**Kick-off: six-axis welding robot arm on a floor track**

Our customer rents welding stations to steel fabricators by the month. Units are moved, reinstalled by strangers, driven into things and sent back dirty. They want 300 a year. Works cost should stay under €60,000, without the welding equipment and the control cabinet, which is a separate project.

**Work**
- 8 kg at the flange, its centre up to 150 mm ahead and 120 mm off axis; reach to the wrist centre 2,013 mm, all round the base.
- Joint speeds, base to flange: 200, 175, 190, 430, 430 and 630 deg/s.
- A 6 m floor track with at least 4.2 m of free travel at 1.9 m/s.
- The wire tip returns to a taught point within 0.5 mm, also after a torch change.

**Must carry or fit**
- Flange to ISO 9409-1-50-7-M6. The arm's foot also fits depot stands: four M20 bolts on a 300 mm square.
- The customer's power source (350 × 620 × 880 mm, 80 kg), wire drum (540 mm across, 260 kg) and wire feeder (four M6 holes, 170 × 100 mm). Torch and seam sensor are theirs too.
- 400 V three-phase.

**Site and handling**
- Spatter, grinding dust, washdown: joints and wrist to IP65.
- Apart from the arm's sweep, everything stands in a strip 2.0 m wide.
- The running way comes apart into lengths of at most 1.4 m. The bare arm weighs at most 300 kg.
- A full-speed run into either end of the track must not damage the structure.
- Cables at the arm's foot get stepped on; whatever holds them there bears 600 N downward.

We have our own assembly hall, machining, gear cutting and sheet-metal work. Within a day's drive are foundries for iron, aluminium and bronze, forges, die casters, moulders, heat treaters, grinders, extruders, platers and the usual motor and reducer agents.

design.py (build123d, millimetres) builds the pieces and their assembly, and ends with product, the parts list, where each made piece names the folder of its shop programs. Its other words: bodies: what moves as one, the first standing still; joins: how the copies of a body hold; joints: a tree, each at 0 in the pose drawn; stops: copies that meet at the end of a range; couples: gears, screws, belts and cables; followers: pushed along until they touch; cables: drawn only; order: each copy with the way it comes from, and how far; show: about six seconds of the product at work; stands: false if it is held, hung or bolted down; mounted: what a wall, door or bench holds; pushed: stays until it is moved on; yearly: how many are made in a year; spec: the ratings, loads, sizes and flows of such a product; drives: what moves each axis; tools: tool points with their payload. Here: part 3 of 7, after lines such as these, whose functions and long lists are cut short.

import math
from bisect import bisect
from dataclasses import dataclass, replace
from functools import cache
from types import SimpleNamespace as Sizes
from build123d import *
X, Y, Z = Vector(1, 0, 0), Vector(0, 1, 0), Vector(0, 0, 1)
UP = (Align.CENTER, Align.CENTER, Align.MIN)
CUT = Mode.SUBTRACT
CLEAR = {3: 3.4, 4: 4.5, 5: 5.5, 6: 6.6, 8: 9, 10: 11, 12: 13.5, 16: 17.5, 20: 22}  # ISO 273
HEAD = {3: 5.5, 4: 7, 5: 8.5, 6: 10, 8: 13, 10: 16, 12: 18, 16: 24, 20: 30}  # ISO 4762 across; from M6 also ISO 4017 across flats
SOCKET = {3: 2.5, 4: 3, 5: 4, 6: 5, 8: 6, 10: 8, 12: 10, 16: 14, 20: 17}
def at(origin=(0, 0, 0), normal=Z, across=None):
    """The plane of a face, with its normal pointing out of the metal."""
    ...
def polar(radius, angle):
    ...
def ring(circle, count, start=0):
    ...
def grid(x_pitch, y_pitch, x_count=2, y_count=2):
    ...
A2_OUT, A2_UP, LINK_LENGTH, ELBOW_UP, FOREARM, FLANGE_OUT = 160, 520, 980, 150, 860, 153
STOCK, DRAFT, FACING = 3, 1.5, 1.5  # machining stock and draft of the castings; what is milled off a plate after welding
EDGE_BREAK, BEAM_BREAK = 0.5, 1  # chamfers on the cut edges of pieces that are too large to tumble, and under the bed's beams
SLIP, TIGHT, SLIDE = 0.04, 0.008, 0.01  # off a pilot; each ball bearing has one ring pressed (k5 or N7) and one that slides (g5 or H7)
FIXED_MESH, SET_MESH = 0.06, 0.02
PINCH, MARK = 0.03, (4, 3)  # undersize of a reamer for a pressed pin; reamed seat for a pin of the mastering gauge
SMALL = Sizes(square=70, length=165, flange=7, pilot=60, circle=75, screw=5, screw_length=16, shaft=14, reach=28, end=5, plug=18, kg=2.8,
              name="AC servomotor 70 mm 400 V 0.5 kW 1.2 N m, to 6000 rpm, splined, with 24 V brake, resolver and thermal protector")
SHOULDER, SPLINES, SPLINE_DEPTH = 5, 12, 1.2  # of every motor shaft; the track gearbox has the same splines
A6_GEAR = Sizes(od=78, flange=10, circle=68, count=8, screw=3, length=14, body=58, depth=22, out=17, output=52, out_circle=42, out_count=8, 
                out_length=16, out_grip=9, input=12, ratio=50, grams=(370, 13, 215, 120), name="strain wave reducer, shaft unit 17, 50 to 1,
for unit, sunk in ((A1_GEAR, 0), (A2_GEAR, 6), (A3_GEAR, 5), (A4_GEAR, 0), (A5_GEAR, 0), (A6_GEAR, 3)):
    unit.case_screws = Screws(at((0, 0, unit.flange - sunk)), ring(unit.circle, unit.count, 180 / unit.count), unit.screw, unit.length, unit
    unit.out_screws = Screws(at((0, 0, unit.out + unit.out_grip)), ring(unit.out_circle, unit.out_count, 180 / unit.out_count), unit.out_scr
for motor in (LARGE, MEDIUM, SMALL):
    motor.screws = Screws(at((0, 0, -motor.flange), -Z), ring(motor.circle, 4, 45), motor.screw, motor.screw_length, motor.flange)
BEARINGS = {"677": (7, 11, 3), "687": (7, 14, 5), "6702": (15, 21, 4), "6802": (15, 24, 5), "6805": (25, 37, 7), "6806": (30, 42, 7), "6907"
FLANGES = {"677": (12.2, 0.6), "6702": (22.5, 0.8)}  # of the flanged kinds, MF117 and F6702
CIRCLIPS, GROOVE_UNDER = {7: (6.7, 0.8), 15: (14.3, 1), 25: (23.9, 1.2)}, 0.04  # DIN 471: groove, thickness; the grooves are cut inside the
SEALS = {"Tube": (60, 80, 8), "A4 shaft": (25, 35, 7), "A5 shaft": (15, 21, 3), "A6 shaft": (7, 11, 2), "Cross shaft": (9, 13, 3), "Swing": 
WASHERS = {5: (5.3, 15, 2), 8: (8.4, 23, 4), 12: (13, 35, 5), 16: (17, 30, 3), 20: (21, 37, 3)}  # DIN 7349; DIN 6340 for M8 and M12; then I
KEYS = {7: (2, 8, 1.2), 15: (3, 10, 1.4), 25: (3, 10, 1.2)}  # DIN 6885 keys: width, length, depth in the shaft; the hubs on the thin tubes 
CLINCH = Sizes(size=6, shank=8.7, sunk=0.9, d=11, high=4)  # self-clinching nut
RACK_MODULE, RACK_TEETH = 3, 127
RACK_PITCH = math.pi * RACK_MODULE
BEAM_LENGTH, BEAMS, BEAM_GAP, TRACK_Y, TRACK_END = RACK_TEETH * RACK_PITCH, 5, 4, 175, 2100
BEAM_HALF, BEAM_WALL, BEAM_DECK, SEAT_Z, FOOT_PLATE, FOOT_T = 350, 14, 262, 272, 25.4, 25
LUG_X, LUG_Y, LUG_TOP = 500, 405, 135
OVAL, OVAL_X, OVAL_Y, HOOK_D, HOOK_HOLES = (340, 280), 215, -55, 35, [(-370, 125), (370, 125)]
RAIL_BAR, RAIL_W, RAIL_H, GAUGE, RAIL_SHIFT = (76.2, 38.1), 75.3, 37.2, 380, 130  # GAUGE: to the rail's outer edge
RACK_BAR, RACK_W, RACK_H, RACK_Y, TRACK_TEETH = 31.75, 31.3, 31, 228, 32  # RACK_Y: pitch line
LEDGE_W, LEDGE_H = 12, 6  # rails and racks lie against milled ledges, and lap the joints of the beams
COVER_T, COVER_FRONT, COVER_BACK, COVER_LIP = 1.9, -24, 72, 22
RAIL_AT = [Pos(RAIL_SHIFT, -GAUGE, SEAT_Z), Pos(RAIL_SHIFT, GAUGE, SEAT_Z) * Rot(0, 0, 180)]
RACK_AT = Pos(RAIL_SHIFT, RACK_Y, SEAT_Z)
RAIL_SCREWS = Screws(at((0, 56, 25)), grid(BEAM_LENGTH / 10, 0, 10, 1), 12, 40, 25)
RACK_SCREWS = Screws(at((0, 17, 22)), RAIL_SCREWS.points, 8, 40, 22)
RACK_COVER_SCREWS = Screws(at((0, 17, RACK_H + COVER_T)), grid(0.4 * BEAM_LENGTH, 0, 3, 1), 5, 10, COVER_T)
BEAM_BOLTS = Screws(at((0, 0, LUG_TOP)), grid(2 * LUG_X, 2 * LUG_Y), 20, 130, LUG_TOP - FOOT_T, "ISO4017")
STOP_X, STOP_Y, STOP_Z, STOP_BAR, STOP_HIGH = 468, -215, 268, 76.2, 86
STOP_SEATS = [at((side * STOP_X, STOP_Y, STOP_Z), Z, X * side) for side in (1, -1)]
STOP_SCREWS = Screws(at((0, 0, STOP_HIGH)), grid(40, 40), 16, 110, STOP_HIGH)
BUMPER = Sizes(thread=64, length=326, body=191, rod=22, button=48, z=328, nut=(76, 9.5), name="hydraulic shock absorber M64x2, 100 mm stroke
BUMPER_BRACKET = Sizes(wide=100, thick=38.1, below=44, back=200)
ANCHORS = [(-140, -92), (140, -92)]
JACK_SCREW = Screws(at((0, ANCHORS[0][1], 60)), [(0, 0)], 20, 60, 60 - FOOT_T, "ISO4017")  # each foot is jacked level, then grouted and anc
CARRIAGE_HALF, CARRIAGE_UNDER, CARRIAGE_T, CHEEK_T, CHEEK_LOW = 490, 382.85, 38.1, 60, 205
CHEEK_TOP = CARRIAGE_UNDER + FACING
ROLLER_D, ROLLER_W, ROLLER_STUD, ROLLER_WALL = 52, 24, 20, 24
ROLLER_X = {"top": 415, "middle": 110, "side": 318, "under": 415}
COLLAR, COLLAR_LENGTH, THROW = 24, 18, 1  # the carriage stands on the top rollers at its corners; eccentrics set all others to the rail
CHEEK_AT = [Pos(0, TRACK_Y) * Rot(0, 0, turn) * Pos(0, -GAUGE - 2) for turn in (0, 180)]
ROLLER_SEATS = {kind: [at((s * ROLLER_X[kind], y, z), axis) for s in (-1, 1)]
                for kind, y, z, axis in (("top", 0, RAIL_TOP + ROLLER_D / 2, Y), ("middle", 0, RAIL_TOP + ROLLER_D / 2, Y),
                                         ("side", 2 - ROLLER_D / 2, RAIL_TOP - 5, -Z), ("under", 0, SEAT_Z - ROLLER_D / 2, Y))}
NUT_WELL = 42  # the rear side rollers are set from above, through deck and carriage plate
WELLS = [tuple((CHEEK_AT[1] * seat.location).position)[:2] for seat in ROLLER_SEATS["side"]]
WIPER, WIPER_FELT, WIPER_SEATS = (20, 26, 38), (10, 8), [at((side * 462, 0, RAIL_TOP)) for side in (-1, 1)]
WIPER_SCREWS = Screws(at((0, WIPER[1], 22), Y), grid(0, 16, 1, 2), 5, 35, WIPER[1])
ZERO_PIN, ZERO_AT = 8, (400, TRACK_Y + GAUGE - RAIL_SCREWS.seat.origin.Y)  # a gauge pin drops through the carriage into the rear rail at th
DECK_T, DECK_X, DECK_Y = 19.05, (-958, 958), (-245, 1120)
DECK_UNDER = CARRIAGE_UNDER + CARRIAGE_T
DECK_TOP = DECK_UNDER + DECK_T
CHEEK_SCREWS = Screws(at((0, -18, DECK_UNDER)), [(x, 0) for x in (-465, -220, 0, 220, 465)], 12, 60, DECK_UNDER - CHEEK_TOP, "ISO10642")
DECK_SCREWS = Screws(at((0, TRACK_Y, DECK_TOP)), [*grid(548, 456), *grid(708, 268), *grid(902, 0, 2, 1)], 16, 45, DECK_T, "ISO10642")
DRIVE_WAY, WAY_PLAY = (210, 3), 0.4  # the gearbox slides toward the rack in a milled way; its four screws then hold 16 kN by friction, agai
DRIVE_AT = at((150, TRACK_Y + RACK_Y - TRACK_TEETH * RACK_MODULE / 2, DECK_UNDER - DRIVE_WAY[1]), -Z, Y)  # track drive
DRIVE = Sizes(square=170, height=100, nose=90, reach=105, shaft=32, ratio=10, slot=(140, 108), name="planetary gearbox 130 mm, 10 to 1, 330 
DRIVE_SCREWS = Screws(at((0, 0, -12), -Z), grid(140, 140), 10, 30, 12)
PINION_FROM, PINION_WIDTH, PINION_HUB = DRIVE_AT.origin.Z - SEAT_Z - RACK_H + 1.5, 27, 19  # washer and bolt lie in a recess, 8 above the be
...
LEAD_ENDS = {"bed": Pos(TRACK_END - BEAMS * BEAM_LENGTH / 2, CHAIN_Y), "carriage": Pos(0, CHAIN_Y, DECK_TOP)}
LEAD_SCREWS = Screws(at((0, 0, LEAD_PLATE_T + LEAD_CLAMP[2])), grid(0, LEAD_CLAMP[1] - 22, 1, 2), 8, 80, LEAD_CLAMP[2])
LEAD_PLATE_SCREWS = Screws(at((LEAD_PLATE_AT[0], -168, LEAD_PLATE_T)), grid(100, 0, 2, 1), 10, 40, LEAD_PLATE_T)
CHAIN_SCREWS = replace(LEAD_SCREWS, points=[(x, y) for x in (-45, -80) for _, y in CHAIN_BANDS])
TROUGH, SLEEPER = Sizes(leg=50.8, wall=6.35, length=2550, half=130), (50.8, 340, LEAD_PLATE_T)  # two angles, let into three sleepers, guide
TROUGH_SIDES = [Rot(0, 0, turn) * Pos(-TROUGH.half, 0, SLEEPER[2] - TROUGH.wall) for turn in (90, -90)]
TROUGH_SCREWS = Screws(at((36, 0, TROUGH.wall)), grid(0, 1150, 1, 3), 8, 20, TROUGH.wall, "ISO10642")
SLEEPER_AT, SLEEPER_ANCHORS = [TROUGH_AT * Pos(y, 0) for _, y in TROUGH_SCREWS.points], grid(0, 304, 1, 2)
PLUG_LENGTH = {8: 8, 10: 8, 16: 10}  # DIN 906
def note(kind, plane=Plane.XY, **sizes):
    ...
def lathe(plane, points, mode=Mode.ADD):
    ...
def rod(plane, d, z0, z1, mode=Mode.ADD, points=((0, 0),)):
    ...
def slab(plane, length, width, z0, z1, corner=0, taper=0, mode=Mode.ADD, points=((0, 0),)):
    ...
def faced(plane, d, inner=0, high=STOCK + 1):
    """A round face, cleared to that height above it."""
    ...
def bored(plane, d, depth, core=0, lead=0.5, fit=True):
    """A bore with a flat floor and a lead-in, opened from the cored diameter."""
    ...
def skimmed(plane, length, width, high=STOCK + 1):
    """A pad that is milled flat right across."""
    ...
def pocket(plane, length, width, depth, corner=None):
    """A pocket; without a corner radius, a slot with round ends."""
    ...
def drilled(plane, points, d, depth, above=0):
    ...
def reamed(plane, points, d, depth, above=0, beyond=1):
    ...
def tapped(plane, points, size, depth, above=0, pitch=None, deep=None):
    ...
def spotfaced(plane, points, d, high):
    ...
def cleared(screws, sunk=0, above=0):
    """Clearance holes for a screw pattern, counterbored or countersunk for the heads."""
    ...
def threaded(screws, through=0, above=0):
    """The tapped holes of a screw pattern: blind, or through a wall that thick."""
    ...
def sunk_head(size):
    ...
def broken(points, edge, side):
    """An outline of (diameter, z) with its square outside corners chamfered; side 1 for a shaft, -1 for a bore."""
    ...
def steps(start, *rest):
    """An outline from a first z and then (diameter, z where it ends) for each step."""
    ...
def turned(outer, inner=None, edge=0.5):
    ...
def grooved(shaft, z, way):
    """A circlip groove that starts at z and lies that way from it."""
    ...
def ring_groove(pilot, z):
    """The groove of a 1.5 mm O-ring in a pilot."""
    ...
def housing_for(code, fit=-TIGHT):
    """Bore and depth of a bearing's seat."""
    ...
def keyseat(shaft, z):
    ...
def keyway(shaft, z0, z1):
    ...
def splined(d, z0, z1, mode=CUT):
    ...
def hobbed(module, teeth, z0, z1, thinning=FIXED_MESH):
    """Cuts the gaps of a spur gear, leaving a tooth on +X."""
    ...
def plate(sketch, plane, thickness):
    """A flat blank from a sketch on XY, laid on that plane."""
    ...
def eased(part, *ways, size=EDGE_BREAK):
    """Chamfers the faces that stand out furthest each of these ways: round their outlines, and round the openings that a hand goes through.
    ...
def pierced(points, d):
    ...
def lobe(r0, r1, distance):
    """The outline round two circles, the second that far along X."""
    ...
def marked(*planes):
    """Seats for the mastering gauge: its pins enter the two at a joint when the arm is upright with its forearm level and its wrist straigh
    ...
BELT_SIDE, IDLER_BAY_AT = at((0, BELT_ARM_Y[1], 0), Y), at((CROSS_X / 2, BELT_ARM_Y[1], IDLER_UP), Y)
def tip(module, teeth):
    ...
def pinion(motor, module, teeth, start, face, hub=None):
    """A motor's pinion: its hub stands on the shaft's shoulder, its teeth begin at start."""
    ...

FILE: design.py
def make_a1_wheel():
    top = WHEEL_Z + A1_FACE
    with BuildPart() as wheel:
        turned(steps(WHEEL_Z, (tip(A1_MODULE, A1_TEETH[1]), top)), steps(WHEEL_Z, (104, WHEEL_Z + 4), (TUBE_D + 6, top)))
        cleared(WHEEL_SCREWS)
        hobbed(A1_MODULE, A1_TEETH[1], WHEEL_Z, top)
    return wheel.part


def pinion_end(axis):
    return SPURS[axis].rear + WRIST_FACE + 1 - SPURS[axis].motor.origin.X


def wrist_pinion(axis):
    return pinion(SMALL, WRIST_MODULE, SPURS[axis].teeth[0], pinion_end(axis) - WRIST_FACE - 2, WRIST_FACE + 2)


def make_a4_pinion():
    return wrist_pinion("A4")


def make_a5_pinion():
    return wrist_pinion("A5")


def make_a6_pinion():
    return wrist_pinion("A6")


def wrist_wheel(axis, nose):
    """The wheel on a wrist shaft; its nose bears on the inner ring of the shaft's bearing."""
    spur, spring = SPURS[axis], END_SPRINGS.get(axis)
    bore = [(spur.shaft + SLIDE, WRIST_FACE - spring.high), (spring.room, WRIST_FACE)] if spring else [(spur.shaft + SLIDE, WRIST_FACE)]
    with BuildPart() as wheel:
        turned([(nose, -WHEEL_NOSE), (nose + 6, 0), *steps(0, (tip(WRIST_MODULE, spur.teeth[1]), WRIST_FACE))], steps(-WHEEL_NOSE, *bore))
        keyway(spur.shaft, -WHEEL_NOSE, WRIST_FACE)
        hobbed(WRIST_MODULE, spur.teeth[1], 0, WRIST_FACE)
    return wheel.part


def make_a4_wheel():
    return wrist_wheel("A4", 29)


def make_a5_wheel():
    return wrist_wheel("A5", 17.4)


def make_a6_wheel():
    return wrist_wheel("A6", 8.8)


def wheel_back(axis):
    return FOREARM - SPURS[axis].rear


def rear_seats(axis):
    """Where the seal and the bearing at a wrist shaft's rear end begin."""
    bearing_z = wheel_back(axis) - WRIST_FACE - WHEEL_NOSE - BEARINGS[REAR_BEARINGS[axis]][2]
    return bearing_z - SEALS[f"{axis} shaft"][2] - 0.5, bearing_z


def ground_bore(outline):
    note("grind", rounds=[{"profile": [[d / 2, z] for d, z in outline], "inside": True}])
    lathe(Plane.XY, [(0, outline[0][1]), *outline, (0, outline[-1][1])], CUT)


def tube_seat(axis, inside, end):
    """In that end of a tube: a shoulder for the flange of the next shaft's bearing, a lead-in, and the seat of the bearing and of the seal behind it."""
    shaft, code = SHAFTS[axis], REAR_BEARINGS[inside]
    (flange, thick), d, deep = FLANGES[code], housing_for(code)[0], shaft.rear - rear_seats(inside)[0]
    drilled(at((0, 0, getattr(shaft, end)), -Z if end == "front" else Z), [(0, 0)], flange, thick - 0.4)
    outline = [*steps(0, (flange + 0.2, thick)), (d + 0.6 * BORE_LEAD, thick), *steps(thick + BORE_LEAD, (d, deep))]
    ground_bore([(d, shaft.front + z) for d, z in outline] if end == "front" else [(d, shaft.rear - z) for d, z in outline[::-1]])


def wrist_shaft(axis, outline, gear=None):
    """A drawn tube or bar, ground to that outline, with a key seat at each end."""
    shaft, d, back = SHAFTS[axis], SPURS[axis].shaft, wheel_back(axis)
    lathe(Plane.XY, [(0, shaft.front), *outline, (0, shaft.rear)])
    note("grind", rounds=[{"d": d0, "from": z0, "to": z1} if d0 == d1 else {"profile": [[d0 / 2, z0], [d1 / 2, z1]]} for (d0, z0), (d1, z1) in zip(outline, outline[1:]) if z0 < z1 and d0 < shaft.stock])
    chamfer(edges().group_by(Axis.Z)[0] + edges().group_by(Axis.Z)[-1], 0.3)
    if shaft.wall:
        rod(Plane.XY, shaft.stock - 2 * shaft.wall, shaft.front, shaft.rear, CUT)
    keyseat(d, shaft.key)
    keyseat(d, back - WHEEL_KEY)
    grooved(d, back, 1)
    if gear:
        grooved(d, gear.front, -1)


def make_a4_shaft():
    shaft, d, (mouth, width) = SHAFTS["A4"], SPURS["A4"].shaft - SLIDE, housing_for(STEADY, SLIDE)
    with BuildPart() as tube:
        wrist_shaft("A4", steps(shaft.front, (d, shaft.seat), (shaft.stock, rear_seats("A4")[0] - 1), (d, shaft.rear)))
        drilled(at((0, 0, shaft.front), -Z), [(0, 0)], BEARINGS[STEADY][1] + BORE_LEAD, 0.1)
        ground_bore([(mouth + 2 * BORE_LEAD, shaft.front), *steps(shaft.front + BORE_LEAD, (mouth, STEADY_Z + width + 2 * END_FLOAT))])
        tube_seat("A4", "A5", "rear")
    return tube.part


def make_a5_shaft():
    shaft, d = SHAFTS["A5"], SPURS["A5"].shaft
    with BuildPart() as tube:
        wrist_shaft("A5", steps(shaft.front, (d + TIGHT, shaft.seat), (COLLAR_D, STEADY_Z), (d + TIGHT, STEADY_Z + BEARINGS[STEADY][2]), (d - SLIDE, shaft.rear)), LARGE_MITRE)
        for end in ("front", "rear"):
            tube_seat("A5", "A6", end)
    return tube.part


def make_a6_shaft():
    shaft, d, seat = SHAFTS["A6"], SPURS["A6"].shaft - SLIDE, rear_seats("A6")[0] - END_FLOAT
    with BuildPart() as bar:
        wrist_shaft("A6", [*steps(shaft.front, (d, shaft.seat)), *steps(shaft.seat + ROD_TAPER, (ROD_D, seat - ROD_TAPER)), *steps(seat, (d, shaft.rear))], SMALL_MITRE)
    return bar.part


def make_shaft_liner():
    middle = (SHAFTS["A5"].front + SHAFTS["A5"].rear) / 2
    half = rear_seats("A6")[0] - LINER_SPARE - middle
    with BuildPart() as liner:
        note("saw", axis="Z", centre=[0, 0, middle], section={"type": "tube", "d": LINER[1], "wall": (LINER[1] - LINER[0]) / 2}, length=2 * half)
        sleeve(*LINER, middle - half, middle + half)
    return liner.part


def make_motor_plate():
    outside = PLATE_SCREWS.seat
    _, near, near_z, crown, crown_z, far, far_z, _ = ARM_ROWS[0]
    half = [(far, far_z), (crown, crown_z), (near, near_z)]
    with BuildPart() as cover:
        with BuildSketch(mode=Mode.PRIVATE) as blank:
            Polygon(*half, *((y, -z) for y, z in half[::-1]), align=None)
            fillet(vertices(), 20)
            pierced([polar(SPUR_CENTRES, spur.angle) for spur in SPURS.values()], SMALL.pilot - 4)
        plate(blank.sketch, outside.offset(-MOTOR_PLATE_T), MOTOR_PLATE_T)
        for spur in SPURS.values():
            bored(at(spur.motor.origin, -X), SMALL.pilot, MOTOR_PLATE_T + 0.5, SMALL.pilot - 4)
            tapped(at(spur.motor.origin, -X), SMALL.screws.points, SMALL.screw, MOTOR_PLATE_T + 1.7)
        cleared(PLATE_SCREWS)
        reamed(outside, PLATE_PINS, 6.03, MOTOR_PLATE_T + 0.5)
    return cover.part


def make_bevel_carrier():
    nose, seat, rear = CARRIER_Z
    outer, width = housing_for("6802", SLIDE)
    with BuildPart() as carrier:
        turned(steps(nose, (33, seat - 10), (CARRIER_PILOT - SLIP, seat), (80, rear)), steps(nose, (outer, nose + width), (SEALS["A5 shaft"][1], CARRIER_SEAL), (19.5, rear - width), (outer, rear)))
        ring_groove(CARRIER_PILOT, CARRIER_RING)
        cleared(CARRIER_SCREWS)
    return carrier.part


def make_bearing_cartridge():
    c, (outer, width) = CARTRIDGE, housing_for("687", SLIDE)
    with BuildPart() as cartridge:
        turned(steps(c.front, (c.nose - 0.6, SWING_SEAL - 2), (c.nose - SLIDE, DRUM_Y[1]), (c.step - SLIP, BELT_FLOOR), (c.flange, c.top)),
               steps(c.front, (outer, c.front + width), (SEALS["Cross shaft"][1], c.seal), (12, c.top - width), (outer, c.top)))
        ring_groove(c.step, c.ring)
        cleared(CARTRIDGE_SCREWS)
    return cartridge.part


PULLEY_KEY = sum(PULLEY_Z) / 2

def make_cross_shaft():
    d, _, width = BEARINGS["687"]
    with BuildPart() as shaft:
        turned(steps(SHAFTS["A6"].front, (d + TIGHT, CARTRIDGE.front + width), (SEALS["Cross shaft"][0], CARTRIDGE.seal + 1), (9.525, CARTRIDGE.top - width), (d + TIGHT, PULLEY_Z[1] + 2.5)), edge=0.3)
        grooved(d, SMALL_MITRE.front, -1)
        grooved(d, PULLEY_Z[1], 1)
        keyseat(d, SHAFTS["A6"].key)
        keyseat(d, PULLEY_KEY)
    return shaft.part


def make_a5_pilot():
    """It centres the swing frame on the A5 output before the screws go in."""
    low = CAP_SCREW.joint.origin.Z
    with BuildPart() as pilot:
        turned(steps(low, (A5_PILOT[0] - SLIP / 2, low + A5_PILOT[1])), steps(low, (10, low + A5_PILOT[1])))
    return pilot.part


def make_a5_cap():
    """Its stem keeps the pilot in; its dome covers the screws."""
    side, top = CAP_SCREW.seat.origin.Z - 5, CAP_SCREW.seat.origin.Z
    with BuildPart() as cap:
        turned([*steps(top - CAP_SCREW.grip + A5_PILOT[1] + 0.2, (A5_PILOT[0], side - 3), (57.6, side), (72, side + 2)), (56, top)])
        cleared(CAP_SCREW)
    return cap.part


def make_cover_gasket():
    with BuildPart() as gasket:
        with BuildSketch(mode=Mode.PRIVATE) as blank:
            add(lobe(*BELT_ARM_R, CROSS_X))
            with Locations((CROSS_X / 2, 0)):
                SlotCenterToCenter(CROSS_X, BELT_ROOM, mode=CUT)
            pierced([(CROSS_X / 2, -IDLER_UP)], IDLER_BAY)
            pierced(COVER_SCREWS.points, CLEAR[COVER_SCREWS.size])
        plate(blank.sketch, BELT_SIDE, GASKET_T)
    return gasket.part


def make_tool_flange():
    front, back = at((0, 0, FLANGE.face)), A6_GEAR.out - 1.5
    with BuildPart() as flange:
        turned(steps(back, (FLANGE.d - 0.02, FLANGE.face)), steps(back, (A6_GEAR.output, A6_GEAR.out), (20, FLANGE.face - 6), (FLANGE.bore, FLANGE.face)))
        cleared(A6_GEAR.out_screws, FLANGE.face - A6_GEAR.out - A6_GEAR.out_grip)
        tapped(front, ring(FLANGE.circle, 8)[1:], 6, 9)
        reamed(front, ring(FLANGE.circle, 1), 6, 7)
        marked(at((*polar(FLANGE.d / 2, 112.5), A6_GEAR.out + 5), Vector(*polar(1, 112.5))))
    return flange.part


# ================================================================ pieces that carry the welding equipment
def make_torch_adapter():
    front = at((0, 0, FLANGE.face + ADAPTER_T))
    with BuildPart() as adapter:
        turned(steps(FLANGE.face - 5, (FLANGE.bore - SLIP, FLANGE.face), (FLANGE.d, front.origin.Z)))
        cleared(ADAPTER_SCREWS, ADAPTER_T - ADAPTER_SCREWS.grip)
        reamed(front, ring(FLANGE.circle, 1), 6 - PINCH, ADAPTER_T + 0.5)
        tapped(front, BRACKET_SCREWS.points, BRACKET_SCREWS.size, 13.5)
        reamed(front, ADAPTER_PINS, TORCH_PIN[0] + SLIDE, TORCH_PIN[1] / 2 + 1)
    return adapter.part


def make_torch_bracket():
    with BuildPart() as bracket:
        with BuildSketch(mode=Mode.PRIVATE) as blank:
            Polygon(*BRACKET_OUTLINE, align=None)
            fillet(vertices().filter_by(lambda v: v.Y > 0), 5)
        plate(blank.sketch, at((0, BRACKET_T / 2, 0), -Y), BRACKET_T)
        foot = at((ADAPTER_T, 0, 0), -X)
        pocket(foot.offset(BRACKET_STOCK), BRACKET_T + 14, FLANGE.d + 3, BRACKET_STOCK, 6)
        skimmed(at(TORCH_SCREWS.joint.origin), 110, BRACKET_T + 2)
        for seat, pins in ((foot, ADAPTER_PINS), (at(TORCH_SCREWS.joint.origin), MOUNT_PINS)):
            reamed(seat, pins, TORCH_PIN[0] - PINCH, TORCH_PIN[1] / 2)
        cleared(BRACKET_SCREWS)
        drilled(at(TORCH_SCREWS.joint.origin), TORCH_SCREWS.points, CLEAR[TORCH_SCREWS.size], TORCH_SCREWS.grip + 1)
        spotfaced(TORCH_SCREWS.seat, TORCH_SCREWS.points, 12, 14)
    return bracket.part


def make_sensor_clamp():
    back = at((CLAMP_X, 0, TORCH_UP), -X)
    with BuildPart() as clamp:
        with BuildSketch(mode=Mode.PRIVATE) as blank:
            Circle(21)
            with Locations((0, -27)):
                RectangleRounded(36, 48, 4)
            with Locations((0, 17)):
                RectangleRounded(28, 22, 2)
        plate(blank.sketch, back.offset(-CLAMP_T), CLAMP_T)
        bored(back, NECK_D, CLAMP_T + 0.5)
        note("slit", at((CLAMP_X + CLAMP_T / 2, 0, TORCH_UP - 28), -Y), width=2, depth=18, length=CLAMP_T)
        slab(back, 2, 20, -CLAMP_T, 0, mode=CUT, points=[(0, 20)])
        cleared(replace(CLAMP_SCREW, grip=13))
        threaded(CLAMP_SCREW, 13)
        threaded(SENSOR_SCREWS)
    return clamp.part


def make_feeder_tray():
    with BuildPart() as tray:
        with BuildSketch(at((TRAY_X[0], 0, TRAY_TOP), X)):
            for inset, mode in ((0, Mode.ADD), (TRAY_T, CUT)):
                with Locations((0, -TRAY_LIP)):
                    RectangleRounded(2 * (TRAY_HALF - inset), 2 * (TRAY_LIP - inset), 2 * TRAY_T - inset, mode=mode)
            with Locations((0, -TRAY_LIP)):
                Rectangle(3 * TRAY_HALF, 2 * TRAY_LIP, align=(Align.CENTER, Align.MAX), mode=CUT)
        extrude(amount=TRAY_X[1] - TRAY_X[0])
        for screws in TRAY_SCREWS.values():
            rod(screws.seat, CLEAR[screws.size], 0, -TRAY_T, CUT, screws.points)
        for screws in (FEEDER_SCREWS, BOOM_SCREWS):
            drilled(screws.joint, screws.points, CLINCH.shank, TRAY_T + 0.5)
        eased(tray, -Z)
    return tray.part


def tray_block(end):
    high = TRAY_BLOCKS[end][1]
    with BuildPart() as block:
        note("saw", axis="Y", centre=[0, 0, high / 2], section={"type": "rect", "w": high, "h": 38.1}, length=76)
        Box(38.1, 76, high, align=UP)
        drilled(at((0, 0, high)), TRAY_SCREWS[end].points, CLEAR[8], high + 1)
    return block.part


def make_rear_tray_block():
    return tray_block("rear")


def make_front_tray_block():
    return tray_block("front")


def make_boom():
    foot = (BOOM_SCREWS.seat.origin.X, BOOM_SCREWS.seat.origin.Z)
    with BuildPart() as boom:
        with BuildSketch(mode=Mode.PRIVATE) as blank:
            for a, b in zip(BOOM_LINE, BOOM_LINE[1:]):
                SlotCenterPoint((Vector(a) + Vector(b)) / 2, b, BOOM_W)
            with Locations(foot):
                RectangleRounded(90, 36, 8)
            with Locations(BOOM_LINE[-1]):
                Circle(19)
                Circle(11, mode=CUT)
        plate(blank.sketch, at((0, TRAY_HALF + BOOM_T, 0), -Y), BOOM_T)
        cleared(BOOM_SCREWS)
        eased(boom, -Y, Y)
    return boom.part


def make_cable_bar():
    line = [*BAR_SCREWS.points, (-70, -188), BAR_END]
    with BuildPart() as bar:
        with BuildSketch(mode=Mode.PRIVATE) as blank:
            for a, b in zip(line, line[1:]):
                SlotCenterPoint((Vector(a) + Vector(b)) / 2, b, 32)
        plate(blank.sketch, BAR_SCREWS.joint, BAR_T)
        cleared(BAR_SCREWS)
        for seat in (BAR_CLIP, BAR_TOP_CLIP):
            threaded(CLIP_SCREW.on(seat), BAR_T)
        eased(bar, -Z, Z)
    return bar.part


# ================================================================ track, carriage, deck and riser
# pads under rails and rack: y of the ledge, the side on which the pad lies, its width
BEAM_SEATS = [(RAIL_W - GAUGE, -1, 46), (GAUGE - RAIL_W, 1, 46), (RACK_Y - RACK_MODULE + RACK_W, -1, 28)]
BEAM_DRAINS = [(x, y) for x in (-420, -140, 140, 420) for y in (-270, 160)]


@cache
def beam_body():
    length, low = BEAM_LENGTH - BEAM_GAP, FOOT_T - STOCK
    with BuildPart() as body:
        slab(Plane.XY, length, 2 * BEAM_HALF + 14, low, BEAM_DECK, 14, 1)
        fillet(edges().group_by(Axis.Z)[-1], 3)
        slab(Plane.XY, length - 4, 2 * BEAM_HALF + 50, low, low + 34, 20, 12)  # bottom flange
        with BuildPart():  # lugs for the bolts
            slab(Plane.XY, 130, 130, low, LUG_TOP + STOCK, 56, 9, points=grid(2 * LUG_X, 2 * LUG_Y - 30))
            fillet(edges().group_by(Axis.Z)[-1], 8)
        for y, side, width in BEAM_SEATS:
            slab(at((0, y + side * (width / 2 - 3), 0)), length - 40, width + 6, BEAM_DECK - 2, SEAT_Z + STOCK, 4, 3)
            slab(at((0, y - side * (LEDGE_W - STOCK) / 2, 0)), length - 36, LEDGE_W + STOCK, BEAM_DECK - 2, SEAT_Z + LEDGE_H, 4, 3)
        for seat in STOP_SEATS:
            slab(seat, STOP_BAR + 40, STOP_BAR + 10, BEAM_DECK - 2 - STOP_Z, SEAT_Z + STOCK - STOP_Z, 8, 3, points=[(14, 0)])
    return body.part


@cache
def beam_room():
    """Two bays with a rib between them, open below and through the deck, and the hollows of the lugs."""
    length, low = BEAM_LENGTH - BEAM_GAP, FOOT_T - STOCK - 1
    with BuildPart() as room:
        slab(Plane.XY, length / 2 - 1.5 * BEAM_WALL, 2 * BEAM_HALF + 14 - 2 * BEAM_WALL, low, BEAM_DECK - 18, 36, DRAFT, points=grid(length / 2 - BEAM_WALL / 2, 0, 2, 1))
        fillet(edges().group_by(Axis.Z)[-1], 24)
        slab(at((0, OVAL_Y, BEAM_DECK), -Z), *OVAL, 0, 22, 125, 4, points=grid(2 * OVAL_X, 0, 2, 1))
        rod(at((0, 0, BEAM_DECK), -Z), HOOK_D, 0, 22, points=[(x, -y) for x, y in HOOK_HOLES])
        for x, y in grid(2 * LUG_X, 2 * LUG_Y - 20):
            lathe(at((x, y, 0)), [(0, low), (76, low), (54, LUG_TOP - 28), (0, LUG_TOP - 28)])
    return room.part


def lapped(screws, place):
    """A rail's or rack's screws as they fall on one beam: the last of each length goes into the next beam."""
    spots = [spot.position for spot in screws.places(place)]
    return replace(screws, seat=at((0, 0, spots[0].Z)), points=[((p.X + BEAM_LENGTH / 2) % BEAM_LENGTH - BEAM_LENGTH / 2, p.Y) for p in spots])


def make_bed_beam():
    with BuildPart() as beam:
        add(beam_body())
        add(beam_room(), mode=CUT)
        drilled(at((0, 0, BEAM_DECK)), BEAM_DRAINS, 6.6, 20)
        for side in (-1, 1):
            skimmed(at((0, side * (LUG_Y - 10), FOOT_T), -Z), BEAM_LENGTH, 130)
        for x, _ in grid(BEAM_LENGTH / 2 - 10, 0, 3, 1):
            skimmed(at((x, 0, FOOT_T), -Z), 76, 2 * LUG_Y - 140, STOCK + 4)
        for seat in STOP_SEATS:
            skimmed(at(seat.origin - seat.x_dir * 4), STOP_BAR + 8, STOP_BAR + 14, SEAT_Z + STOCK + 1 - STOP_Z)
            threaded(STOP_SCREWS.on(seat), 26)
        for y, side, width in BEAM_SEATS:
            skimmed(at((0, y + side * (width / 2 + 1), SEAT_Z)), BEAM_LENGTH, width + 2, LEDGE_H + 1)
        for x, y in BEAM_BOLTS.points:
            faced(at((x, y, LUG_TOP)), 44)
        drilled(BEAM_BOLTS.seat, BEAM_BOLTS.points, CLEAR[BEAM_BOLTS.size], 30)
        for place in RAIL_AT:
            threaded(lapped(RAIL_SCREWS, place))
        threaded(lapped(RACK_SCREWS, RACK_AT))
        eased(beam, -Z, size=BEAM_BREAK)
    return beam.part


def make_foot_plate():
    bolts = grid(BEAM_LENGTH - 2 * LUG_X, 0, 2, 1)
    with BuildPart() as foot:
        with BuildSketch(mode=Mode.PRIVATE) as blank:
            with Locations((0, -32)):
                RectangleRounded(380, 190, 24)
        plate(blank.sketch, Plane.XY, FOOT_PLATE)
        skimmed(at((0, -32, FOOT_T)), 384, 194, 1)
        drilled(at((0, 0, FOOT_T)), ANCHORS, 25, FOOT_T + 1)
        tapped(at((0, 0, FOOT_T)), bolts, BEAM_BOLTS.size, FOOT_T + 6)
        threaded(JACK_SCREW, FOOT_T)
        eased(foot, -Z, Z)
    return foot.part


def make_rail():
    """Straightened after hardening, then ground on all four sides."""
    middle = at((0, RAIL_W / 2, RAIL_H / 2), X)
    with BuildPart() as rail:
        note("saw", axis="X", centre=[0, RAIL_W / 2, RAIL_H / 2], section={"type": "rect", "w": RAIL_BAR[0], "h": RAIL_BAR[1], "r": 3}, length=BEAM_LENGTH - 0.4)
        slab(middle, *RAIL_BAR, 0.2 - BEAM_LENGTH / 2, BEAM_LENGTH / 2 - 0.2, 3)
        slab(middle, RAIL_W, RAIL_H, -BEAM_LENGTH / 2, BEAM_LENGTH / 2, mode=Mode.INTERSECT)
        cleared(RAIL_SCREWS, RAIL_H - RAIL_SCREWS.grip)
        reamed(at((0, RAIL_SCREWS.seat.origin.Y, RAIL_H)), [(0, 0)], ZERO_PIN, RAIL_H + 1)
    return rail.part


def make_rack():
    slope, half = math.tan(math.radians(20)), RACK_PITCH / 4
    with BuildPart() as rack:
        note("saw", axis="X", centre=[0, RACK_BAR / 2 - RACK_MODULE, RACK_H / 2], section={"type": "rect", "w": RACK_BAR, "h": RACK_BAR}, length=BEAM_LENGTH - 0.4)
        with BuildSketch():
            with Locations((0, -RACK_MODULE)):
                Rectangle(BEAM_LENGTH - 0.4, RACK_W, align=(Align.CENTER, Align.MIN))
            with Locations(*grid(RACK_PITCH, 0, RACK_TEETH + 1, 1)):
                Polygon(*((s * (half - slope * y), y) for s, y in ((-1, -RACK_MODULE), (1, -RACK_MODULE), (1, 1.25 * RACK_MODULE), (-1, 1.25 * RACK_MODULE))), align=None, mode=CUT)
        extrude(amount=RACK_H)
        cleared(RACK_SCREWS, RACK_H - RACK_SCREWS.grip)
        threaded(RACK_COVER_SCREWS)
    return rack.part


def make_rack_cover():
    with BuildPart() as cover:
        with BuildSketch(at((0, 0, RACK_H), X)):
            Polygon((COVER_FRONT, 0), (COVER_BACK - COVER_T, 0), (COVER_BACK - COVER_T, COVER_T - COVER_LIP), (COVER_BACK, COVER_T - COVER_LIP), (COVER_BACK, COVER_T), (COVER_FRONT, COVER_T), align=None)
            fillet(vertices().sort_by_distance((COVER_BACK, COVER_T))[0], 2 * COVER_T)
            fillet(vertices().sort_by_distance((COVER_BACK - COVER_T, 0))[0], COVER_T)
        extrude(amount=BEAM_LENGTH / 2 - 1, both=True)
        rod(RACK_COVER_SCREWS.seat, CLEAR[RACK_COVER_SCREWS.size], 0, -COVER_T, CUT, RACK_COVER_SCREWS.points)
        eased(cover, -Y, -Z)
    return cover.part


def angle_bar(leg, wall, length):
    note("saw", axis="Y", centre=[0, 0, 0], section={"type": "angle", "w": leg, "h": leg, "wall": wall}, length=length)
    with BuildSketch(Plane.XZ) as section:
        Rectangle(leg, wall, align=Align.MIN)
        Rectangle(wall, leg, align=Align.MIN)
    extrude(section.sketch, length / 2, both=True)


def make_end_stop():
    with BuildPart() as stop:
        note("saw", axis="Z", centre=[0, 0, STOP_HIGH / 2], section={"type": "rect", "w": STOP_BAR, "h": STOP_BAR}, length=STOP_HIGH)
        Box(STOP_BAR, STOP_BAR, STOP_HIGH, align=UP)
        cleared(STOP_SCREWS)
    return stop.part


def make_trough_angle():
    with BuildPart() as angle:
        angle_bar(TROUGH.leg, TROUGH.wall, TROUGH.length)
        cleared(TROUGH_SCREWS)
    return angle.part


def make_sleeper():
    wide, long, thick = SLEEPER
    with BuildPart() as sleeper:
        note("saw", axis="Y", centre=[0, 0, thick / 2], section={"type": "rect", "w": thick, "h": wide}, length=long)
        Box(*SLEEPER, align=UP)
        pocket(at((0, 0, thick)), wide + 24, 2 * TROUGH.half + 0.5, TROUGH.wall, 10)
        drilled(at((0, 0, thick)), SLEEPER_ANCHORS, CLEAR[10], thick + 1)
        for side in TROUGH_SIDES:
            threaded(replace(TROUGH_SCREWS, points=[(0, 0)]).on(Plane(side)), thick - TROUGH.wall)
    return sleeper.part


def make_drum_cleat():
    with BuildPart() as cleat:
        angle_bar(CLEAT, CLEAT_T, CLEAT_LENGTH)
        cleared(replace(CLEAT_SCREWS, grip=CLEAT_T))
    return cleat.part


def make_lead_plate():
    with BuildPart() as base:
        with BuildSketch(mode=Mode.PRIVATE) as blank:
            with Locations(LEAD_PLATE_AT):
                RectangleRounded(*LEAD_PLATE, 8)
        plate(blank.sketch, Plane.XY, LEAD_PLATE_T)
        cleared(LEAD_PLATE_SCREWS)
        threaded(LEAD_SCREWS, LEAD_PLATE_T)
        threaded(CHAIN_SCREWS, LEAD_PLATE_T)
        eased(base, -Z, Z)
    return base.part


@cache
def cheek_body():
    top = CHEEK_TOP + STOCK
    half = [(CARRIAGE_HALF, top), (CARRIAGE_HALF, 330), (462, CHEEK_LOW), (268, CHEEK_LOW), (240, 296), (165, 296)]
    with BuildPart() as body:
        with BuildSketch(at((0, STOCK, 0), -Y)):
            Polygon(*half[::-1], *((-x, z) for x, z in half), align=None)
            fillet(vertices().filter_by(lambda v: abs(v.X) > 200), 14)
        extrude(amount=CHEEK_T + STOCK, taper=1.2)
        fillet(body.edges().group_by(Axis.Y)[0], 7)
        outside = at((0, -CHEEK_T - 1, 0), Y)
        slab(outside, 470, 220, 0, 15, 12, 20, CUT, [(0, -330)])  # the web between the roller blocks is set back
        slab(outside, 186, 130, 0, 7, 14, 20, CUT, [(s * 364, -303) for s in (-1, 1)])  # a sunk panel in each roller block
        for x, z, wide, high in ((ROLLER_X["middle"], 324, 110, 80), (ROLLER_X["under"] - 4, 290, 70, 148)):
            slab(outside, wide, high, 0, CHEEK_T - 26, 26, 5, CUT, [(-x, -z), (x, -z)])
        slab(outside, 74, 88, 0, CHEEK_T + STOCK + 2, 12, 2, CUT, [(s * ROLLER_X["side"], -258) for s in (-1, 1)])
    return body.part


def make_carriage_cheek():
    with BuildPart() as cheek:
        add(cheek_body())
        skimmed(at((0, 0, 295), Y), 2 * CARRIAGE_HALF + 4, 190)
        skimmed(at((0, -CHEEK_T / 2, CHEEK_TOP)), 2 * CARRIAGE_HALF + 4, CHEEK_T + 4)
        threaded(CHEEK_SCREWS)
        for kind, d, throw in (("top", ROLLER_STUD, 0), ("middle", COLLAR, THROW), ("under", COLLAR, THROW)):
            for seat in ROLLER_SEATS[kind]:
                reamed(seat, [(throw, 0)], d, 29)
                spotfaced(at(seat.offset(-ROLLER_WALL).origin, -Y), [(0, 0)], 44, 5)
        for seat in ROLLER_SEATS["side"]:
            pocket(at((seat.origin.X, 0, seat.origin.Z - 14), Y), 62, 28, CHEEK_T + 1, 7)
            bored(at((seat.origin.X, seat.origin.Y, CHEEK_TOP)), NUT_WELL, CHEEK_TOP - seat.origin.Z - ROLLER_WALL, fit=False)
            reamed(at(seat.origin + Z * ROLLER_WALL), [(THROW, 0)], COLLAR, ROLLER_WALL + 3)
        for seat in WIPER_SEATS:
            threaded(WIPER_SCREWS.on(seat))
    return cheek.part


WAY_MIDDLE = (DRIVE_AT.origin.X, DRIVE_AT.origin.Y - (DRIVE.slot[0] - DRIVE.slot[1]) / 2)


def make_carriage_plate():
    with BuildPart() as table:
        with BuildSketch(mode=Mode.PRIVATE) as blank:
            with Locations((0, TRACK_Y)):
                RectangleRounded(2 * CARRIAGE_HALF, 2 * (TRACK_Y - DECK_Y[0]), 5)
            with Locations((-70, TRACK_Y)):
                RectangleRounded(240, 560, 60, mode=CUT)
            with Locations(WAY_MIDDLE):  # the pinion goes through and is pushed into mesh
                SlotOverall(*DRIVE.slot, rotation=90, mode=CUT)
            with Locations(*[(x, y + NUT_WELL / 2) for x, y in WELLS]):
                SlotCenterToCenter(NUT_WELL, NUT_WELL + 2, rotation=90, mode=CUT)
        plate(blank.sketch, at((0, 0, CARRIAGE_UNDER)), CARRIAGE_T)
        for place in CHEEK_AT:
            skimmed(at((place * Pos(0, -19, CHEEK_TOP)).position, -Z), 2 * CARRIAGE_HALF + 2, 44, FACING + 0.5)
            cleared(CHEEK_SCREWS.on(Plane(place)))
        pocket(at((*WAY_MIDDLE, DECK_UNDER)), DRIVE.square + WAY_PLAY, *DRIVE_WAY, 12)
        for screws in (DECK_SCREWS, RISER_BOLTS):
            threaded(screws, CARRIAGE_T)
        threaded(DRIVE_SCREWS.on(DRIVE_AT))
        threaded(CAM_SCREW.on(CAM_AT))
        cleared(OILER_SCREWS.on(OILER_AT))
        reamed(at((0, 0, DECK_UNDER)), [ZERO_AT], ZERO_PIN, CARRIAGE_T + 1)
        drilled(at((0, 0, DECK_UNDER)), CARRIAGE_HOLES, CLEAR[6], CARRIAGE_T + 1)
        eased(table, -Z, Z)
    return table.part


def make_bumper_bracket():
    b = BUMPER_BRACKET
    with BuildPart() as bracket:
        with BuildSketch(mode=Mode.PRIVATE) as blank:
            with Locations((0, -b.below)):
                Rectangle(b.wide, b.below + CARRIAGE_UNDER - BUMPER.z, align=(Align.CENTER, Align.MIN))
            fillet(vertices().group_by(Axis.Y)[0], 30)
            Circle(BUMPER.thread / 2 + 1, mode=CUT)
        plate(blank.sketch, at((0, 0, -b.back)), b.thick)
    return bracket.part


def make_mesh_cam():
    with BuildPart() as cam:
        note("saw", axis="Z", centre=[0, 0, CAM_T / 2], section={"type": "round", "d": CAM_D}, length=CAM_T)
        Cylinder(CAM_D / 2, CAM_T, align=UP)
        drilled(CAM_SCREW.seat, CAM_SCREW.points, CAM_SCREW.size + 0.2, CAM_T + 1)
        drilled(at((0, 0, CAM_T)), grid(0, 23, 1, 2), 4, 6)  # for a pin spanner
    return cam.part


def make_track_pinion():
    with BuildPart() as gear:
        turned(steps(0, (tip(RACK_MODULE, TRACK_TEETH), PINION_WIDTH)), steps(0, (DRIVE.shaft - 2 * SPLINE_DEPTH - 0.1, PINION_HUB), (WASHERS[12][1] + 3, PINION_WIDTH)))
        splined(DRIVE.shaft, 0, PINION_HUB)
        hobbed(RACK_MODULE, TRACK_TEETH, 0, PINION_WIDTH, SET_MESH)
    return gear.part


def make_deck_plate():
    with BuildPart() as deck:
        with BuildSketch(mode=Mode.PRIVATE) as blank:
            with Locations((0, sum(DECK_Y) / 2)):
                RectangleRounded(DECK_X[1] - DECK_X[0], DECK_Y[1] - DECK_Y[0], 4)
            with Locations(WAY_MIDDLE):
                RectangleRounded(DRIVE.square + 16, DRIVE_WAY[0], 12, mode=CUT)
            pierced(WELLS, NUT_WELL + 2)
            pierced([ZERO_AT], 20)
        plate(blank.sketch, at((0, 0, DECK_UNDER)), DECK_T)
        pocket(at((0, 0, DECK_TOP)), RISER_FOOT[0] + 4, RISER_FOOT[1] + 4, FACING, 10)
        drilled(at((0, 0, RISER_UNDER)), RISER_BOLTS.points, CLEAR[RISER_BOLTS.size], DECK_T, FACING)
        cleared(DECK_SCREWS)
        for screws, place in ((SOURCE_BOLTS, SOURCE_AT), (SUPPLY_BOLTS, SUPPLY_AT)):
            cleared(screws.on(Plane(place)))
        for seat in (SLEEVE_ANCHOR, BUNDLE_ANCHOR):
            threaded(CLIP_SCREW.on(seat), DECK_T)
        for screws in (LEAD_PLATE_SCREWS.on(Plane(LEAD_ENDS["carriage"])), *(CLEAT_SCREWS.on(Plane(place)) for place in CLEAT_AT)):
            threaded(screws, DECK_T)
        eased(deck, -Z, Z)
    return deck.part


DECK_BAR = DECK_X[1] - CARRIAGE_HALF - 4


def make_deck_bar():
    with BuildPart() as bar:
        note("saw", axis="X", centre=[0, 0, 0], section={"type": "rect", "w": CARRIAGE_T, "h": CARRIAGE_T}, length=DECK_BAR)
        Box(DECK_BAR, CARRIAGE_T, CARRIAGE_T)
    return bar.part


def riser_face(plane, length, width):
    """Milled flat after welding, one half at a time."""
    drilled(plane, RISER_HOLES, CLEAR[6], RISER_TOP[2], FACING)
    for side in (-1, 1):
        skimmed(at(plane.origin + X * side * length / 4, plane.z_dir), length / 2 + 4, width + 4, FACING + 0.5)

def make_riser_foot():
    with BuildPart() as foot:
        with BuildSketch(mode=Mode.PRIVATE) as blank:
            RectangleRounded(*RISER_FOOT[:2], 8)
            Circle(110, mode=CUT)
            pierced(RISER_BOLTS.points, 19.5)
        plate(blank.sketch, at((0, 0, RISER_UNDER - FACING)), RISER_FOOT[2])
        riser_face(at((0, 0, RISER_UNDER), -Z), *RISER_FOOT[:2])
        eased(foot, -Z, Z)
    return foot.part


def make_riser_top():
    with BuildPart() as top:
        with BuildSketch(mode=Mode.PRIVATE) as blank:
            with Locations((0, RISER_Y)):
                RectangleRounded(*RISER_TOP[:2], 8)
        plate(blank.sketch, at((0, 0, FACING - RISER_TOP[2])), RISER_TOP[2])
        riser_face(at((0, RISER_Y, 0)), *RISER_TOP[:2])
        threaded(BASE_BOLTS, RISER_TOP[2], FACING)
        reamed(Plane.XY, BASE_PINS, 12 - PINCH, RISER_TOP[2] + 1, FACING)
        eased(top, -Z, Z)
    return top.part


def riser_wall(length):
    with BuildPart() as wall:
        with BuildSketch(mode=Mode.PRIVATE) as blank:
            Rectangle(length, RISER_HIGH, align=(Align.CENTER, Align.MIN))
        plate(blank.sketch, at((0, RISER_WALL / 2, 0), -Y), RISER_WALL)
    return wall.part


def make_riser_front():
    return riser_wall(RISER_BOX[0])


def make_riser_side():
    return riser_wall(RISER_BOX[1] - 2 * RISER_WALL)


# ================================================================ standard parts
def hexagon(flats, z0, z1, mode=Mode.ADD, plane=Plane.XY):
    corners = [(x, y, z0) for x, y in ring(flats / math.cos(math.radians(30)), 6)]
    add(plane.location * Solid.extrude(Face(Wire.make_polygon(corners)), Z * (z1 - z0)), mode=mode)


def sleeve(bore, outside, z0, z1, mode=Mode.ADD, plane=Plane.XY):
    lathe(plane, [(bore, z0), (outside, z0), (outside, z1), (bore, z1)], mode)


def stepped(plane, start, *rest, mode=Mode.ADD):
    lathe(plane, [(0, start), *steps(start, *rest), (0, rest[-1][1])], mode)


@cache
def make_screw(kind, size, length):
    shank, head = [(0, -length), (size - 0.8, -length), (size, 0.4 - length)], HEAD[size]
    with BuildPart(mode=Mode.PRIVATE) as screw:
        if kind == "ISO4762":
            lathe(Plane.XY, [*shank, (size, 0), (head, 0), (head, 0.9 * size), (head - 0.2 * size, size), (0, size)])
            hexagon(SOCKET[size], 0.45 * size, size, CUT)
        elif kind == "ISO10642":
            lathe(Plane.XY, [*shank, (size, (size - sunk_head(size)) / 2), (sunk_head(size), 0), (0, 0)])
            hexagon(round(0.63 * size), -0.44 * size, 0, CUT)
        else:
            high = 0.625 * size
            lathe(Plane.XY, [*shank, (size, 0), (1.2 * head, 0), (1.2 * head, high - 0.07 * head), (0.96 * head, high), (0, high)])
            hexagon(head, -length, high, Mode.INTERSECT)
    return screw.part


def make_washer(size):
    bore, outside, thick = WASHERS[size]
    with BuildPart() as washer:
        sleeve(bore, outside, 0, thick)
    return washer.part


def make_dowel(d, length):
    with BuildPart() as pin:
        Cylinder(d / 2, length, align=UP)
        chamfer(pin.edges().filter_by(GeomType.CIRCLE), d / 10)
    return pin.part


def make_diamond_pin(d, length, out):
    """A dowel whose standing end is relieved to two lands, on Y."""
    r, half = (d - DIAMOND_UNDER) / 2, DIAMOND_LAND / 2
    shoulder = math.sqrt(r ** 2 - half ** 2)
    with BuildPart() as pin:
        with BuildSketch():
            Polygon(*((s * x, s * y) for s in (1, -1) for x, y in ((0.4 * d, 0), (half, shoulder), (0, d), (-half, shoulder))), align=None)
            Circle(r, mode=Mode.INTERSECT)
        extrude(amount=out)
        rod(Plane.XY, d, out, length)
        lathe(Plane.XY, [(0, 0), *broken(steps(0, (d, length)), d / 10, 1), (0, length)], Mode.INTERSECT)
    return pin.part


def make_stop_pin():
    with BuildPart() as pin:
        rod(Plane.XY, STOP_PIN.d + 0.02, 0, STOP_PIN.length)  # m6
        chamfer(pin.edges().filter_by(GeomType.CIRCLE), 1)
    return pin.part


def make_buffer():
    with BuildPart() as buffer:
        rod(Plane.XY, BUFFER.d, BUFFER.plate, BUFFER.length)
        fillet(buffer.edges().group_by(Axis.Z)[-1], 3)
    return buffer.part


def make_buffer_plate():
    with BuildPart() as foot:
        stepped(Plane.XY, -BUFFER.reach, (BUFFER.stud, 0), (BUFFER.d, BUFFER.plate))
    return foot.part


def make_bush(bore, outside, length):
    with BuildPart() as bush:
        sleeve(bore, outside, 0, length)
        chamfer(bush.edges().filter_by(GeomType.CIRCLE).group_by(SortBy.RADIUS)[-1], 3)
    return bush.part


def make_clinch_nut():
    with BuildPart() as nut:
        stepped(Plane.XY, -CLINCH.sunk, (CLINCH.shank, 0), (CLINCH.d, CLINCH.high))
        rod(Plane.XY, CLINCH.size, -CLINCH.sunk, CLINCH.high, CUT)
    return nut.part


def make_bumper_nut():
    outside, thick = BUMPER.nut
    with BuildPart() as nut:
        sleeve(BUMPER.thread, outside, 0, thick)
        slab(Plane.XY, 6, 6, 0, thick, mode=CUT, points=ring(outside, 4))
    return nut.part


EARTH_BARREL = at((0, 0, 3.75), X)


def make_earth_terminal():
    with BuildPart() as terminal:
        slab(Plane.XY, 20, 13, 0, EARTH_SCREW.grip, 5, points=[(3.5, 0)])
        rod(EARTH_BARREL, 7.4, 11, 23.5)
        rod(EARTH_BARREL, 5.5, 14, 23.5, CUT)
        rod(Plane.XY, 8.4, 0, EARTH_SCREW.grip, CUT)
    return terminal.part


LEAD_LINE = at((0, 0, LEAD_PLATE_T + LEAD_CLAMP[2] / 2), X)


def make_lead_clamp():
    long, wide, high = LEAD_CLAMP
    with BuildPart() as clamp:
        slab(LEAD_SCREWS.joint, long, wide, 0, high, 4)
        for name, d in LEADS.items():
            rod(LEAD_LINE, d, -long / 2, long / 2, CUT, [(LANES[name], 0)])
        rod(LEAD_SCREWS.joint, CLEAR[LEAD_SCREWS.size], 0, high, CUT, LEAD_SCREWS.points)
    return clamp.part


def make_chain_end():
    """An end bracket with the first link."""
    pivots = [-CHAIN.start - CHAIN.pitch - 10, CHAIN.high / 2 - CHAIN_END]
    with BuildPart() as end:
        for _, y in CHAIN_BANDS:
            band = at(LEAD_LINE.origin + Y * y, Y)
            slab(band, 2 * CHAIN.pitch, CHAIN.high, -CHAIN.band / 2, CHAIN.band / 2, 6, points=[(-CHAIN.start - CHAIN.pitch, 0)])
            rod(band, 20, -CHAIN.band / 2, CHAIN.band / 2, CUT, [(x, 0) for x in pivots])
        for z in (0, CHAIN.high - 8):
            slab(CHAIN_SCREWS.joint, 22, CHAIN.inside, z, z + 8, points=[(x, 0) for x in pivots])
        rod(CHAIN_SCREWS.joint, CLEAR[CHAIN_SCREWS.size], 0, CHAIN.high, CUT, CHAIN_SCREWS.points)
    return end.part


def make_key(shaft):
    width, length, _ = KEYS[shaft]
    with BuildPart() as key:
        with BuildSketch():
            SlotOverall(length, width)
        extrude(amount=width)
    return key.part


def make_circlip(shaft):
    groove, thick = CIRCLIPS[shaft]
    back, lug = 0.7 + 0.095 * shaft, 2.5 + 0.075 * shaft
    eyes = [polar((groove + lug) / 2, -90 + s * math.degrees(1.9 * lug / (groove + lug))) for s in (-1, 1)]
    with BuildPart() as clip:
        with BuildSketch():
            with Locations((0, 0.2 * back)):
                Circle(groove / 2 + 0.8 * back)
            with Locations(*eyes):
                Circle(0.49 * lug)
            pierced(eyes, 0.42 * lug)
            Circle((groove - GROOVE_UNDER) / 2, mode=CUT)
            Rectangle(lug, groove, align=(Align.CENTER, Align.MAX), mode=CUT)
        extrude(amount=thick)
    return clip.part


def make_bearing_ring(code, outer, ball=0, flanged=False):
    bore, outside, width = BEARINGS[code]
    split = bore + 0.32 * (outside - bore)
    with BuildPart() as race:
        sleeve(*((split + 0.6, outside) if outer else (bore, split)), 0, width)
        chamfer(race.edges().filter_by(GeomType.CIRCLE).group_by(SortBy.RADIUS)[-outer], 0.2)
        if flanged:
            sleeve(split + 0.6, FLANGES[code][0], 0, FLANGES[code][1])
        if ball:
            sleeve(split + 0.24 - ball, split + 0.36 + ball, (width - ball) / 2 - 0.03, (width + ball) / 2 + 0.03, CUT)
    return race.part


def make_end_spring(axis):
    with BuildPart() as spring:
        sleeve(*END_SPRINGS[axis].size, 0, END_SPRINGS[axis].high)
    return spring.part


def make_ball_cage(circle, ball, count):
    with BuildPart() as cage:
        sleeve(circle - ball / 5, circle + ball / 5, -ball / 4, ball / 4)
        with PolarLocations(circle / 2, count):
            Sphere(ball / 2)
    return cage.part


def make_o_ring(bore, cord):
    with BuildPart() as seal:
        Torus((bore + cord) / 2, cord / 2)
    return seal.part


def lip_seal(shaft, bore, z0, width):
    section = [(0.93, 0), (1, 0.1), (1, 0.9), (0.93, 1), (0.72, 1), (0.72, 0.28), (0.3, 0.28), (0.3, 0.95), (0.18, 0.95), (-0.04, 0.72), (0.16, 0.28), (0.18, 0)]  # the lip presses on the shaft
    with BuildPart() as seal:
        lathe(Plane.XY, [(shaft + a * (bore - shaft), z0 + b * width) for a, b in section])
    return seal.part


def make_seal(name):
    shaft, bore, width = SEALS[name]
    return lip_seal(shaft, bore, 0, width)


def make_rim_seal():
    d, high = RIM_SEAL[0], RIM_SEAL[1] + COLUMN_UNDER - BASE_HIGH + 0.3
    with BuildPart() as seal:
        lathe(Plane.XY, [(d - 14, 0), (d, 0), (d, 5), (d - 9, 5), (d + 5, high - 0.6), (d + 3, high), (d - 14, 5.5)])
    return seal.part


def make_tube_grommet():
    with BuildPart() as grommet:
        stepped(Plane.XY, -3, (TUBE_BORE + 6, 0), (TUBE_BORE + 1, GROMMET_LENGTH))
        for kind, d in LEAD_D.items():
            rod(Plane.XY, d, -3, GROMMET_LENGTH, CUT, GROMMET_SPOTS[kind])
    return grommet.part


def make_oil_plug(size):
    with BuildPart() as plug:
        rod(Plane.XY, size, -PLUG_LENGTH[size], 0)
        hexagon(size / 2, -PLUG_LENGTH[size] / 2, 0, CUT)
    return plug.part


def make_standoff(size, across, length, stud):
    with BuildPart() as standoff:
        hexagon(across, 0, length)
        rod(Plane.XY, size, -stud, 0)
        rod(Plane.XY, size, length - 2 * size, length, CUT)
    return standoff.part


def make_bumper():
    with BuildPart() as bumper:
        rod(Plane.XY, BUMPER.thread, -BUMPER.length, BUMPER.body - BUMPER.length)
        chamfer(bumper.edges().filter_by(GeomType.CIRCLE), 2)
        rod(Plane.XY, BUMPER.rod, 20 - BUMPER.length, 0, CUT)
    return bumper.part


def make_bumper_rod():
    """It is pushed in only when the carriage overruns its travel."""
    with BuildPart() as plunger:
        stepped(Plane.XY, BUMPER.body - BUMPER.length - 60, (BUMPER.rod, -20), (BUMPER.button, 0))
        chamfer(plunger.edges().group_by(Axis.Z)[-1], 2)
    return plunger.part


def wiper_blade(wide, high, gap):
    """An L that lies over the rail's top and down its edge, that far off them."""
    slab(at((0, WIPER[1] / 2, 0)), wide, WIPER[1], gap, high)
    slab(at((0, 1 - gap / 2, 0)), wide, 2 - gap, 4 - RAIL_H, gap)


def make_wiper_felt():
    with BuildPart() as felt:
        wiper_blade(*WIPER_FELT, -0.3)
    return felt.part


def make_wiper_case():
    with BuildPart() as case:
        wiper_blade(WIPER[0], WIPER[2], 0.3)
        slab(Plane.XY, WIPER_FELT[0], 2 * WIPER[1], -RAIL_H, WIPER_FELT[1], mode=CUT)
        rod(WIPER_SCREWS.joint, CLEAR[WIPER_SCREWS.size], 0, WIPER_SCREWS.grip, CUT, WIPER_SCREWS.points)
    return case.part


def make_oiler():
    with BuildPart() as oiler:
        slab(Plane.XY, 130, 36, -50, 0, 6, points=[(51, 0)])
        stepped(Plane.XY, -FELT_DOWN - 2.2, (20, -FELT_DOWN - 0.2), (FELT_AXLE - 0.1, FELT_WIDTH - FELT_DOWN + 0.2), (20, -50))
        stepped(at((0, 0, -32), X), 116, (20, 126), (56, 216))
        rod(OILER_SCREWS.joint, OILER_SCREWS.size, -16, 0, CUT, OILER_SCREWS.points)
    return oiler.part


def make_felt_pinion():
    with BuildPart() as felt:
        sleeve(FELT_AXLE, tip(RACK_MODULE, FELT_TEETH), 0, FELT_WIDTH)
        hobbed(RACK_MODULE, FELT_TEETH, 0, FELT_WIDTH, SET_MESH)
    return felt.part


def make_roller_stud(eccentric=False):
    with BuildPart() as stud:
        stepped(Plane.XY, -40, (ROLLER_STUD, 0), (36, 3), (28, ROLLER_W - 1.4), (36, ROLLER_W + 1.6))
        hexagon(10, ROLLER_W - 5, ROLLER_W + 1.6, CUT)
        hexagon(10, -40, -33, CUT)  # turns and holds the stud from the side of its nut
        if eccentric:
            rod(Plane.XY, COLLAR - 0.02, -COLLAR_LENGTH, 0, points=[(THROW, 0)])
    return stud.part


def make_roller():
    with BuildPart() as roller:
        lathe(Plane.XY, broken(steps(0.8, (ROLLER_D, ROLLER_W + 0.8)), 1, 1) + steps(ROLLER_W + 0.8, (36.4, ROLLER_W - 1.45), (28.06, 3.05), (36.4, 0.8)))
    return roller.part


def make_nut(size, high):
    flats = HEAD[size]
    with BuildPart() as nut:
        lathe(Plane.XY, [(size, 0), (flats - 1, 0), (1.2 * flats, 2), (1.2 * flats, high - 2), (flats - 1, high), (size, high)])
        hexagon(flats, 0, high, Mode.INTERSECT)
    return nut.part


def make_floor_anchor(size, grip):
    """Stud, washer and nut, as far as they stand above the floor."""
    washer, thick, flats, high = {10: (20, 2, 16, 8), 24: (44, 4, 36, 21)}[size]
    with BuildPart() as anchor:
        stepped(Plane.XY, 0, (size, grip), (washer, grip + thick), (size, grip + 1.5 * size))
        hexagon(flats, grip + thick, grip + thick + high)
    return anchor.part
